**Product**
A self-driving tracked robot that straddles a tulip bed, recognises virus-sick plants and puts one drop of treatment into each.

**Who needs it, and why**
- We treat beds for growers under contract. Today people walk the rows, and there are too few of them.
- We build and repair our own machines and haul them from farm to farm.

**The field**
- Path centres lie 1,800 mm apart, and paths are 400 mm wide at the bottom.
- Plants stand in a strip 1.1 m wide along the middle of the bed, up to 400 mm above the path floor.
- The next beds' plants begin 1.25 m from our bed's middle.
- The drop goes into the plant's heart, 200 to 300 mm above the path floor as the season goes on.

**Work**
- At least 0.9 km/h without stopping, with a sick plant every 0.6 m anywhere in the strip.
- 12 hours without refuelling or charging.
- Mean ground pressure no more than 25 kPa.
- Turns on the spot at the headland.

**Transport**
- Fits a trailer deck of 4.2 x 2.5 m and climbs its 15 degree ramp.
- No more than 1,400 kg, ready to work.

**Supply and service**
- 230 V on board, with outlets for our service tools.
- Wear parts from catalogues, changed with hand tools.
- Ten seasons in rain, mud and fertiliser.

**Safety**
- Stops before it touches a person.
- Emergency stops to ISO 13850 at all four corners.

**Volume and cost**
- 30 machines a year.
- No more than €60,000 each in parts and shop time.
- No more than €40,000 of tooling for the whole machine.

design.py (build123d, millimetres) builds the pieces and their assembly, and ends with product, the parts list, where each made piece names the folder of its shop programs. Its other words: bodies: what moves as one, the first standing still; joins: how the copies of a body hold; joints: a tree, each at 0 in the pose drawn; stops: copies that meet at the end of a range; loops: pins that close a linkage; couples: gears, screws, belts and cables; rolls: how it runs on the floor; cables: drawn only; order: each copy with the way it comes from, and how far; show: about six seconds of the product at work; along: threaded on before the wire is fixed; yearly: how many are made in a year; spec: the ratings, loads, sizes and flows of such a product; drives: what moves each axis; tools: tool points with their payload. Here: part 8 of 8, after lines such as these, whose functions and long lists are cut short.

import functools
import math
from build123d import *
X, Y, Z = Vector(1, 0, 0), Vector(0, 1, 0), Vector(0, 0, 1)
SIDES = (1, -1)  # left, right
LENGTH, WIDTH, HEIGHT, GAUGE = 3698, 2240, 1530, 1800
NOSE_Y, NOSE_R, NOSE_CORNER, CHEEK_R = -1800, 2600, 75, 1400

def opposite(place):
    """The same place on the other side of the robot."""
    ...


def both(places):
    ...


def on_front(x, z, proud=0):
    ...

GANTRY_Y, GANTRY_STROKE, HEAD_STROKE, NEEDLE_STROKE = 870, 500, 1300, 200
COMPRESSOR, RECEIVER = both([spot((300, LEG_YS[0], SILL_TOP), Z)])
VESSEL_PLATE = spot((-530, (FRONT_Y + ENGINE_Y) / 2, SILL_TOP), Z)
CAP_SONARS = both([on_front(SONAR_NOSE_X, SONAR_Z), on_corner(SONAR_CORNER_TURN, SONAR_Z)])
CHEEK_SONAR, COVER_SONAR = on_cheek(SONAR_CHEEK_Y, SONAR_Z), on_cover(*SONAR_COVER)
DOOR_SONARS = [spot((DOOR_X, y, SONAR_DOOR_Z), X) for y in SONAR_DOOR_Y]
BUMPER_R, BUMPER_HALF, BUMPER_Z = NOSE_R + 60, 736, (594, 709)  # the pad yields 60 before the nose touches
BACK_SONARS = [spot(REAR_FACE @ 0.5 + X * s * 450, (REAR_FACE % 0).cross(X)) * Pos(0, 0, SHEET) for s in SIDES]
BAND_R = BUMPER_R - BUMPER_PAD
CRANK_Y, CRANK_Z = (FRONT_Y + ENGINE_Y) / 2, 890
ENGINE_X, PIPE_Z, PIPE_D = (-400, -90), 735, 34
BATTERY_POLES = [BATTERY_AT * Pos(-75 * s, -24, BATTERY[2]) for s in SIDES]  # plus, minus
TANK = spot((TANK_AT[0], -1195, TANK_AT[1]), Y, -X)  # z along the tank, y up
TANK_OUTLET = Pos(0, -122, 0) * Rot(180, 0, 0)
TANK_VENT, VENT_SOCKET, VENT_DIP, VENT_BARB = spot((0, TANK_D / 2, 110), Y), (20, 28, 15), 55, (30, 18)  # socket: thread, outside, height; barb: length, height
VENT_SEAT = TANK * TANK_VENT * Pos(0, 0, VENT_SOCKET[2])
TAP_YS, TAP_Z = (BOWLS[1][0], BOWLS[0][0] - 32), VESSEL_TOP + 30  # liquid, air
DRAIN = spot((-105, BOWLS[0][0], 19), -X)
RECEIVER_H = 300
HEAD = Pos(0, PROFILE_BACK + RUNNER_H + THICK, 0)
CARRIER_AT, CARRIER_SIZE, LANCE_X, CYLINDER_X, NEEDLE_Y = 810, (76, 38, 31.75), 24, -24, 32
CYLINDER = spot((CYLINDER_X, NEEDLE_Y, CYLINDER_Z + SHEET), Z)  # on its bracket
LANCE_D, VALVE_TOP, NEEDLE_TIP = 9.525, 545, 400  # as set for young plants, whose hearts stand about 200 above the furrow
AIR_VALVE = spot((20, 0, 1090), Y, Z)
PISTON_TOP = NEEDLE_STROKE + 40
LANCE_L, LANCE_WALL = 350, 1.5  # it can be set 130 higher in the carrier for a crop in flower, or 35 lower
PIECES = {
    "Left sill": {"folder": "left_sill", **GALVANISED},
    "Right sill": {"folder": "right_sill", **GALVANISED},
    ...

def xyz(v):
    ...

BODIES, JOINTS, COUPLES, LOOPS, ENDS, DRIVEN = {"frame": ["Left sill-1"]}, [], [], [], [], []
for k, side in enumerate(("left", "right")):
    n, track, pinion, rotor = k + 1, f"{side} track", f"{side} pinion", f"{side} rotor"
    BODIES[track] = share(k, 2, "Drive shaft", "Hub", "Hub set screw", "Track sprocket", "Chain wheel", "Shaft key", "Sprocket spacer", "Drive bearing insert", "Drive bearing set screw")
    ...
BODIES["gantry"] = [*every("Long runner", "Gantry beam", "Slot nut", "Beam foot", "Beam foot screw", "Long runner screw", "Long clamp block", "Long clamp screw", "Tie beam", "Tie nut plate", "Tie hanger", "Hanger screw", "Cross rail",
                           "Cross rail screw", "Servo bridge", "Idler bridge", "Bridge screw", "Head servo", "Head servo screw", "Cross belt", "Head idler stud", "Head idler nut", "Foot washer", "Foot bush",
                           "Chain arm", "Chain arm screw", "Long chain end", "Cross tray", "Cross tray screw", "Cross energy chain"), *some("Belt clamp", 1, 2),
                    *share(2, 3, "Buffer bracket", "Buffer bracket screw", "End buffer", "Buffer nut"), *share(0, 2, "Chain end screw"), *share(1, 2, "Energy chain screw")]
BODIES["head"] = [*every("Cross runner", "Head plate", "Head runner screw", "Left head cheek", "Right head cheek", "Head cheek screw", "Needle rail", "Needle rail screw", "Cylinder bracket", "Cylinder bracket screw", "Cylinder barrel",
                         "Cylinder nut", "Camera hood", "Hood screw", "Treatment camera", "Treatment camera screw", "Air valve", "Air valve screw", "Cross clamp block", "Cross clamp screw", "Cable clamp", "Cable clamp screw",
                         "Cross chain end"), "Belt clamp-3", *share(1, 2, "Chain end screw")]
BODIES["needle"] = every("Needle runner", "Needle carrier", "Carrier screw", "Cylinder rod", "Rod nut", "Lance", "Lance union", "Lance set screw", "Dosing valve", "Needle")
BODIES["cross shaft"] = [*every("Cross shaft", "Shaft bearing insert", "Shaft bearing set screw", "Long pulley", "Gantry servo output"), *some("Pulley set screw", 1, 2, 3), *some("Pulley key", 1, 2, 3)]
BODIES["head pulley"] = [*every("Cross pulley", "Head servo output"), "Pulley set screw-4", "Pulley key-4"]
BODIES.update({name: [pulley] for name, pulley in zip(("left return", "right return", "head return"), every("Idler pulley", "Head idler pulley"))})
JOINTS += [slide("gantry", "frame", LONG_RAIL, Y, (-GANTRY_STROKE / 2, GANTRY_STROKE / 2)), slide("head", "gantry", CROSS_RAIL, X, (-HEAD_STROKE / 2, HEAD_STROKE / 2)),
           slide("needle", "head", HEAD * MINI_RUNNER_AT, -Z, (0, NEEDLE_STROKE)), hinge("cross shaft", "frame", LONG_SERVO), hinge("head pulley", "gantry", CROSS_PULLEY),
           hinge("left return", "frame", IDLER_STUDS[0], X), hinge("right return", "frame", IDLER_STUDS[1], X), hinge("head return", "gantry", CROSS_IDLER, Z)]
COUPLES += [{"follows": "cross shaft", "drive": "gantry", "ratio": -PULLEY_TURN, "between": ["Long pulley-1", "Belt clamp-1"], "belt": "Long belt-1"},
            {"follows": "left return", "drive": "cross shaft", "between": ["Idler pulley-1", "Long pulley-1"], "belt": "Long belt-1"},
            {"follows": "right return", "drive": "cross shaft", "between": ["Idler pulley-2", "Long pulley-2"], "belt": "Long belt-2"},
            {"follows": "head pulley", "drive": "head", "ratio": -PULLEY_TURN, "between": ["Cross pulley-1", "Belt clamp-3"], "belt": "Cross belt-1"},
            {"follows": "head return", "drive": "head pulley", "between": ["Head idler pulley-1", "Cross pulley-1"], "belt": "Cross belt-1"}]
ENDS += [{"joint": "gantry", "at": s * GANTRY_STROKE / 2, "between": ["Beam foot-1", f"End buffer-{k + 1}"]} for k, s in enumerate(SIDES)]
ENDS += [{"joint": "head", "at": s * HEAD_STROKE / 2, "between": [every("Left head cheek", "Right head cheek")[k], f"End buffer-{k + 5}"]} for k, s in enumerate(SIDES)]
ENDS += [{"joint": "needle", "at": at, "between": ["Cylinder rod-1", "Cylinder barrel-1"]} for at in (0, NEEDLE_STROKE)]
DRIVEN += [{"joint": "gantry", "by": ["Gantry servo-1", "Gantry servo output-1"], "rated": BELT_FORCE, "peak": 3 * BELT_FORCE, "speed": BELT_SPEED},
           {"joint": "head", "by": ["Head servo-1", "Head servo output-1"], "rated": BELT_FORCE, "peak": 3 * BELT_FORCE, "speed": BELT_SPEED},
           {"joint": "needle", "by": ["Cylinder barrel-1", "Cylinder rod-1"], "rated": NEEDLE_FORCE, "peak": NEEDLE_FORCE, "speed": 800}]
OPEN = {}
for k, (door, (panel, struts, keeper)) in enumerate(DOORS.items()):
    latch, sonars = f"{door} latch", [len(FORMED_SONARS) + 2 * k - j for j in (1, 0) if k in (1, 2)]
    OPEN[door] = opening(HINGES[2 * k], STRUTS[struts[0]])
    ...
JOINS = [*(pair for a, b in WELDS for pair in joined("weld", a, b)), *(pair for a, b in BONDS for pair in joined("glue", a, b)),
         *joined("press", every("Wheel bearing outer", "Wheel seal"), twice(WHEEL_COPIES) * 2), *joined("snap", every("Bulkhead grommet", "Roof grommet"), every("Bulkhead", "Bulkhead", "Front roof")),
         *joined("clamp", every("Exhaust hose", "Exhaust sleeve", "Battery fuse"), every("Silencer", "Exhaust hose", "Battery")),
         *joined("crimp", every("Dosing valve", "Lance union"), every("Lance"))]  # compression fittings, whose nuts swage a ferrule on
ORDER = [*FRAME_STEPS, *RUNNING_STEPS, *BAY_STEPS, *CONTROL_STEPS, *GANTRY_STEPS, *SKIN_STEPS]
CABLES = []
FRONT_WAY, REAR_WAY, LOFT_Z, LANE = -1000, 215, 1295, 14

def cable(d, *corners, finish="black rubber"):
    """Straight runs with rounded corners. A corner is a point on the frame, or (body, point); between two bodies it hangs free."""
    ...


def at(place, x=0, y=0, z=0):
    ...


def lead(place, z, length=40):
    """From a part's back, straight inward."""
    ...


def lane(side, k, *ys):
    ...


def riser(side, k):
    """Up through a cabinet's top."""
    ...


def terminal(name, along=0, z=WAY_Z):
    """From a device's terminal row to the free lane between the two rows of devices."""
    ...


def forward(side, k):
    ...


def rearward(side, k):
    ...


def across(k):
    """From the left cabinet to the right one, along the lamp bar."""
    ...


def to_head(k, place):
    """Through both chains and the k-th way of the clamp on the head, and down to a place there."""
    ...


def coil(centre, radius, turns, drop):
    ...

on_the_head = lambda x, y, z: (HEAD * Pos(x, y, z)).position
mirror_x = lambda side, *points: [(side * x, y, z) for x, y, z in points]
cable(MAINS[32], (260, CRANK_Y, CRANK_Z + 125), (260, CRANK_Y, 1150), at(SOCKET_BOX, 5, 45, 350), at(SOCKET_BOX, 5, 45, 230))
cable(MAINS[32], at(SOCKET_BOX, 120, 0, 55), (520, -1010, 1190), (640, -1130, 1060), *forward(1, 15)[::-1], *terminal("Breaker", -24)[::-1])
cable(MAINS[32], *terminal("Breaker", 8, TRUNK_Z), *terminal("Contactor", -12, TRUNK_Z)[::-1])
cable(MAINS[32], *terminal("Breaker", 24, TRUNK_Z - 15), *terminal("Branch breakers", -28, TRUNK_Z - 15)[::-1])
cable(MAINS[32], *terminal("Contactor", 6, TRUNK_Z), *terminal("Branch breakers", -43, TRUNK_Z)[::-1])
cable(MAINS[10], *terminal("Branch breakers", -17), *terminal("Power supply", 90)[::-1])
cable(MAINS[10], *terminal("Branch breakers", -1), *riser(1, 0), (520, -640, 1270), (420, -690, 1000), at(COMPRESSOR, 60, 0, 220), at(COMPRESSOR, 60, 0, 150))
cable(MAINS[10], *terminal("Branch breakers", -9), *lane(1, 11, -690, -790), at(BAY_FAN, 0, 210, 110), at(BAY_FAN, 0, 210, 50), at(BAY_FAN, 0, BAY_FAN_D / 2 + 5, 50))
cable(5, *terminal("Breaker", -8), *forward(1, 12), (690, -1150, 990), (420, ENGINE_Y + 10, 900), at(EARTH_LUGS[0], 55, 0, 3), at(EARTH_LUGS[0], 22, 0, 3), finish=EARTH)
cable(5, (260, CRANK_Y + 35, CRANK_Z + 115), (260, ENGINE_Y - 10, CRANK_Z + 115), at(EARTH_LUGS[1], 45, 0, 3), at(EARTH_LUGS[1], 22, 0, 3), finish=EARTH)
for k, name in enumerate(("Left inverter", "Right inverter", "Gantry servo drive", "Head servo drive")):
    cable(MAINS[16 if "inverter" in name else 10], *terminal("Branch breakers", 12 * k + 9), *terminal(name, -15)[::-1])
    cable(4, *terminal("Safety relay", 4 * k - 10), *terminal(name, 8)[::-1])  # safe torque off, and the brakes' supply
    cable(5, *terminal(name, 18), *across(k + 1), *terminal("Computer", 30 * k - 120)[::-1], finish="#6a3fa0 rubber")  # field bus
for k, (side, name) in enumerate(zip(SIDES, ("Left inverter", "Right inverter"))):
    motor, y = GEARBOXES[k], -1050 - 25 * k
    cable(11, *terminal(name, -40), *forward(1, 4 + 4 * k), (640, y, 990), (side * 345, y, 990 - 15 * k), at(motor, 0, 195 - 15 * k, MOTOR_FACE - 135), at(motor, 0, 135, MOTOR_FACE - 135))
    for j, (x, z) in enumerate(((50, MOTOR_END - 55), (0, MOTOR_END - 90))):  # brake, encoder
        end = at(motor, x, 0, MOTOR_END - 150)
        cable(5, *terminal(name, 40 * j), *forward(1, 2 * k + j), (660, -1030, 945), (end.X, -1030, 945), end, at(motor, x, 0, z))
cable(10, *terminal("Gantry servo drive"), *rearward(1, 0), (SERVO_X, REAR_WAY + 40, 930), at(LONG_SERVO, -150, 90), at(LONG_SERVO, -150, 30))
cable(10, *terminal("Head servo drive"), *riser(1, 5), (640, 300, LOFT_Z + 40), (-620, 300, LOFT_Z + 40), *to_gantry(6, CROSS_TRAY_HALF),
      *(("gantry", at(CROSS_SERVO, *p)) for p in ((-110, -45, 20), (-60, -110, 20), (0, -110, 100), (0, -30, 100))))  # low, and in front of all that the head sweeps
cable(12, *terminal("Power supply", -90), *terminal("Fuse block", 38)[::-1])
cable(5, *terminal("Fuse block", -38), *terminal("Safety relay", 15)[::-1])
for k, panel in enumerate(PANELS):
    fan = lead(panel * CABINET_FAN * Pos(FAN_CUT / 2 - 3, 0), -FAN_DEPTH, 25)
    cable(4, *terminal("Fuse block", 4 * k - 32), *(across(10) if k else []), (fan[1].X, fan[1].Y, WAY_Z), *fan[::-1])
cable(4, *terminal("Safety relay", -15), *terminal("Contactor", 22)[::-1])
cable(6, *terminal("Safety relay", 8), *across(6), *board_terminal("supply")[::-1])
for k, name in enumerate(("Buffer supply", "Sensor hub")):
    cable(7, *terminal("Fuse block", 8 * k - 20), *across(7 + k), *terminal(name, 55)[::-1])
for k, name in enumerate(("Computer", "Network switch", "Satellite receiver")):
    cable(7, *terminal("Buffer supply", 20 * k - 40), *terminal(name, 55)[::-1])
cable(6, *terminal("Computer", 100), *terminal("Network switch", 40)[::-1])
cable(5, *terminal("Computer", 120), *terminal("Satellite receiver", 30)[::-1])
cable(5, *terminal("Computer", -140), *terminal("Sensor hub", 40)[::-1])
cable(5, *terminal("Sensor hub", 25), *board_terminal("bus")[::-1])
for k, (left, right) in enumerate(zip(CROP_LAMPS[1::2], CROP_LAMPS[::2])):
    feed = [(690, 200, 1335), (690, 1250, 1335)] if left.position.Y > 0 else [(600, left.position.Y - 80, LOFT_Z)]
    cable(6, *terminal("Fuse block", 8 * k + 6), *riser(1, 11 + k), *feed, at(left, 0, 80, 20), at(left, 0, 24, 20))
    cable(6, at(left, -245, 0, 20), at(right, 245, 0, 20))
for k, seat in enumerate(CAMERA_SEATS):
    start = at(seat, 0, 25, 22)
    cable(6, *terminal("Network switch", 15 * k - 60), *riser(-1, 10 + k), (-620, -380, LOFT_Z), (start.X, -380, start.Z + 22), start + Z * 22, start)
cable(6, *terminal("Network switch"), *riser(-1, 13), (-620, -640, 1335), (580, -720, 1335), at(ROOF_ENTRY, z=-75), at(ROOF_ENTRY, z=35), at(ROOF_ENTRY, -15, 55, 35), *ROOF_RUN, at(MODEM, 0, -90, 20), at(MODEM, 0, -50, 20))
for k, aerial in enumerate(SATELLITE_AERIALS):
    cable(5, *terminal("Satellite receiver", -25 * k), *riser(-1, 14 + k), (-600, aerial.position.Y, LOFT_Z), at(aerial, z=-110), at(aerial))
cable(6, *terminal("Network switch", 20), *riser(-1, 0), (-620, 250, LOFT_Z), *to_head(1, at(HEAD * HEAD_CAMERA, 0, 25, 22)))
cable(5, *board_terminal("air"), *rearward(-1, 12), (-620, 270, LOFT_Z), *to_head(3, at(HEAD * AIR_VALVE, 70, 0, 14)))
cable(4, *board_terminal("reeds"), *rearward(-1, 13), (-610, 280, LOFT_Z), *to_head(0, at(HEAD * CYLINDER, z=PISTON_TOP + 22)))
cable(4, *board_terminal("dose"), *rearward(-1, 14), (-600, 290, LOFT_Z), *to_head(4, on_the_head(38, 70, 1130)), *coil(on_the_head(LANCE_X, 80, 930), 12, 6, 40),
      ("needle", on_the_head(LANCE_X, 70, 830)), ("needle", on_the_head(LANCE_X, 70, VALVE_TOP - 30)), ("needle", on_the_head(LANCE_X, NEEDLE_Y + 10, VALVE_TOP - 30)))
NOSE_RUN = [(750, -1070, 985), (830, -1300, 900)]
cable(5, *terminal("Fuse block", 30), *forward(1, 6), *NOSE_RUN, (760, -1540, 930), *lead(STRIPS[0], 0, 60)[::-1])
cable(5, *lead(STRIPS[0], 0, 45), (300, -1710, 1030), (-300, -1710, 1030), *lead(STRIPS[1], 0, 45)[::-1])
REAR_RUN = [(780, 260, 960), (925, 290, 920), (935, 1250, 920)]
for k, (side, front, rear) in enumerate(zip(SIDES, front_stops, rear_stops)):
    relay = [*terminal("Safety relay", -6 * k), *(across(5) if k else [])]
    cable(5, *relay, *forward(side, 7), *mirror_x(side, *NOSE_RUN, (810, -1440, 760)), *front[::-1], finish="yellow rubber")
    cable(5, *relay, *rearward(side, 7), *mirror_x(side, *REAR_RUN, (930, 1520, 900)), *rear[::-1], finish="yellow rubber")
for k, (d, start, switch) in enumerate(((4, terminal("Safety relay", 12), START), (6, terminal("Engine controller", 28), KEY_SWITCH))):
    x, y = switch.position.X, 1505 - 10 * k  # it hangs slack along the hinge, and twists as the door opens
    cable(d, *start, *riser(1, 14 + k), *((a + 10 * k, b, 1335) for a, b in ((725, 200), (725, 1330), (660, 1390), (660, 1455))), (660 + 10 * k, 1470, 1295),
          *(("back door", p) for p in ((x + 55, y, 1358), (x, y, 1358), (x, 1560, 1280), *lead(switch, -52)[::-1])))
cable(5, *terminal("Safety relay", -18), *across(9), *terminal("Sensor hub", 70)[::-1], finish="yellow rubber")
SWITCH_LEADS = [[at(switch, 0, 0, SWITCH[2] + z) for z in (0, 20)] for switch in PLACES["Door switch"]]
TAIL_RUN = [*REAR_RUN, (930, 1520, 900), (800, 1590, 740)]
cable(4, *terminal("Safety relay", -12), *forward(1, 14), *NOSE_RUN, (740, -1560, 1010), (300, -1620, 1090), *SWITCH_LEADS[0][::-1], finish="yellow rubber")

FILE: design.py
for k, side in enumerate(SIDES):
    cable(4, *terminal("Safety relay", 2 + 2 * k), *(across(11) if k else []), *rearward(side, 11), *mirror_x(side, (863, REAR_WAY, 740)), *SWITCH_LEADS[k + 1][::-1], finish="yellow rubber")
cable(4, *terminal("Safety relay", -9), *rearward(1, 10), *TAIL_RUN, *SWITCH_LEADS[3][::-1], finish="yellow rubber")
PAD_END = on_front(30 - BUMPER_HALF, BUMPER_Z[0], BAND_R - NOSE_R + 8).position
cable(4, *terminal("Safety relay", -3), *across(12), *forward(-1, 6), *mirror_x(-1, *NOSE_RUN, (795, -1320, 760), (795, -1320, 586), (700, -1590, 586)), PAD_END - Z * 8, PAD_END)

# ---- The sensors' bus
NOSE_SONARS = [lead(p, -55, 30) for p in (opposite(CHEEK_SONAR), CAP_SONARS[3], CAP_SONARS[2], CAP_SONARS[0], CAP_SONARS[1], CHEEK_SONAR)]
cable(5, *terminal("Sensor hub", -70), *forward(-1, 8), *mirror_x(-1, NOSE_RUN[0]), *NOSE_SONARS[0][::-1])
for a, b in zip(NOSE_SONARS, NOSE_SONARS[1:]):
    cable(5, *a, a[1] + Z * 95, b[1] + Z * 95, *b[::-1])
for side, door, sonars, cover in zip(SIDES, ("left door", "right door"), (DOOR_SONARS, map(opposite, DOOR_SONARS)), both([COVER_SONAR])):
    bus, door_bus = ([*terminal("Sensor hub", port + 15 * side), *(across(0)[::-1] if side > 0 else [])] for port in (-40, -25))
    a, b = (lead(p, -55, 20) for p in sonars)
    cable(5, *bus, *rearward(side, 3), *mirror_x(side, *REAR_RUN), *lead(cover, -55)[::-1])
    cable(5, *((door, p) for p in (*a, a[1] + Z * 130, b[1] + Z * 130, *b[::-1])))
    cable(5, *door_bus[:6], *(riser(side, 4) if side < 0 else []), *mirror_x(side, (750, -370, 1335), (795, -330, 1335), (800, -320, 1290)),  # it hangs slack along the hinge
          *((door, p) for p in (*mirror_x(side, (860, 120, 1345), (860, 173, 1345), (910, 173, 1240)), *b[::-1])))
BACK_LEADS = [lead(p, -55, 25) for p in BACK_SONARS]
cable(5, *BACK_LEADS[0], *BACK_LEADS[1][::-1])
cable(5, *terminal("Sensor hub", 10), *rearward(-1, 9), *mirror_x(-1, *TAIL_RUN, (800, 1610, 590), (800, 1610, 440), (800, 1715, 440), (780, 1715, 580)), *BACK_LEADS[1][::-1])

# ---- 12 V: the start circuit
for k, (finish, pole) in enumerate((("#c0281e rubber", at(BATTERY_POLES[0], 8, 0, 24)), ("black rubber", at(BATTERY_POLES[1], 0, 4, 12)))):
    z = 1075 + 8 * k
    cable(5, pole, (pole.X, pole.Y, z), (480, -1530, z), (680, -1170, z - 60), *forward(1, 9 + k)[::-1], *terminal("Engine controller", 8 * k - 28)[::-1], finish=finish)
cable(6, *terminal("Engine controller", -10), *terminal("Battery converter", 10)[::-1])
cable(5, *terminal("Battery converter", -10), *terminal("Safety relay", 20)[::-1])
cable(4, *terminal("Safety relay", 18), *terminal("Engine controller")[::-1], finish="yellow rubber")  # the contact in series with the fuel and crank relays
cable(9, *terminal("Engine controller", 15), *forward(1, 13), (640, -1160, 1090), (120, -1270, 1090), (-40, CRANK_Y + 60, 1090), (ENGINE_X[1] - 20, CRANK_Y + 60, 1090))  # starter solenoid, fuel solenoid, ignition, oil pressure

# ---- Starter, fuel, air and liquid
for s, finish, pole in zip(SIDES, ("#c0281e rubber", "black rubber"), (at(BATTERY_POLES[0], 28, 0, 24), at(BATTERY_POLES[1], z=12))):
    cable(9, pole, pole + Z * 45, (pole.X, -1560, 1050), (-40, CRANK_Y - 110 - 5 * s, 965 + 10 * s), (ENGINE_X[1], CRANK_Y - 105, 958 + 6 * s), finish=finish)
FUEL_TAP = TANK * TANK_OUTLET
cable(10, at(FUEL_TAP, z=34), at(FUEL_TAP, z=90), (-430, -1310, 1085), (-430, CRANK_Y, 1095), (ENGINE_X[0] + 40, CRANK_Y, 1095))
cable(12, at(VENT_SEAT, VENT_BARB[0], 0, VENT_BARB[1]), at(VENT_SEAT, 120, 0, VENT_BARB[1]), (-650, -1130, 1120), (-700, -1185, 930), (-820, -1195, 850), (-820, -1195, 540))
cable(10, at(VESSEL_PLATE * DRAIN), at(VESSEL_PLATE * DRAIN, z=70), at(VESSEL_PLATE * DRAIN, z=70) - Z * 130, finish="#1478d2 plastic")
AIR, STORE = at(COMPRESSOR, 90, 0, 120), at(RECEIVER, z=RECEIVER_H + 18)
cable(6, AIR, AIR + X * 45, (440, -600, 900), STORE + X * 90, STORE + X * 12, finish="#1478d2 plastic")
cable(6, STORE + Y * 12, STORE + Y * 150, (-560, -480, 1100), (-550, 180, 1250), *to_head(5, on_the_head(38, 9, 1125)), ("head", on_the_head(34, 9, 1105)), finish="#1478d2 plastic")
cable(6, STORE - X * 12, STORE - X * 90, (-620, -800, 950), *lane(-1, 1, -830, FRONT_WAY), (-690, -1300, 1090), at(VESSEL_PLATE, -70, TAP_YS[1], TAP_Z), at(VESSEL_PLATE, -11, TAP_YS[1], TAP_Z), finish="#1478d2 plastic")
for z, k in ((12, -1), (PISTON_TOP + 10, 1)):
    port = at(HEAD * CYLINDER, 0, 13.5, z)
    cable(4, *(("head", p) for p in (at(HEAD * AIR_VALVE, 7 * k, 0, 18), on_the_head(20, 62, 1090 + 7 * k), port + Y * 20, port)), finish="#1478d2 plastic")
LANCE_TOP = on_the_head(LANCE_X, NEEDLE_Y, VALVE_TOP + LANCE_L)
cable(6, at(VESSEL_PLATE, -11, TAP_YS[0], TAP_Z), at(VESSEL_PLATE, -80, TAP_YS[0], TAP_Z), (-700, -1320, 1040), *lane(-1, 2, FRONT_WAY, -830), (-570, -780, 960), (-560, 200, 1200), *to_head(2, on_the_head(0, 45, 1130)),
      *coil(on_the_head(18, 36, 1045), 18, 6, 60), ("needle", LANCE_TOP + Z * 45), ("needle", LANCE_TOP + Z * 6), finish="#1478d2 plastic")

product = {
    "name": "Selector180 tulip selection robot",
    "yearly": 30,
    "pieces": PIECES,
    "bodies": BODIES,
    "joins": JOINS,
    "joints": JOINTS,
    "stops": ENDS,
    "loops": LOOPS,
    "couples": COUPLES,
    "drives": DRIVEN,
    "tools": [{"on": "Needle-1", "at": xyz((HEAD * Pos(LANCE_X, NEEDLE_Y, NEEDLE_TIP)).position), "payload_kg": 0}],  # it carries one drop
    "rolls": {"along": [0, -1, 0], "wheels": [["left track", "Track sprocket-1"], ["right track", "Track sprocket-2"]]},
    "cables": CABLES,
    "order": ORDER,
    "show": [{"move": {"roll": 500}, "seconds": 1.5, "steady": True},
             {"move": {"back door latch": 90, "hatch latch": 90}, "seconds": 0.3},
             {"move": {"back door": OPEN["back door"], "hatch": OPEN["hatch"]}, "seconds": 0.8},
             {"move": {"gantry": -GANTRY_STROKE / 2, "head": 450}, "seconds": 0.7},
             {"move": {"needle": NEEDLE_STROKE}, "seconds": 0.3}, {"move": {"needle": 0}, "seconds": 0.3},
             {"move": {"gantry": GANTRY_STROKE / 2, "head": -500}, "seconds": 0.9},
             {"move": {"needle": NEEDLE_STROKE}, "seconds": 0.3}, {"move": {"needle": 0}, "seconds": 0.3},
             {"move": {"gantry": 0, "head": 0}, "seconds": 0.6}],
    "spec": {"size": [LENGTH, WIDTH, HEIGHT], "grams": 1280000, "volts": 230},
}
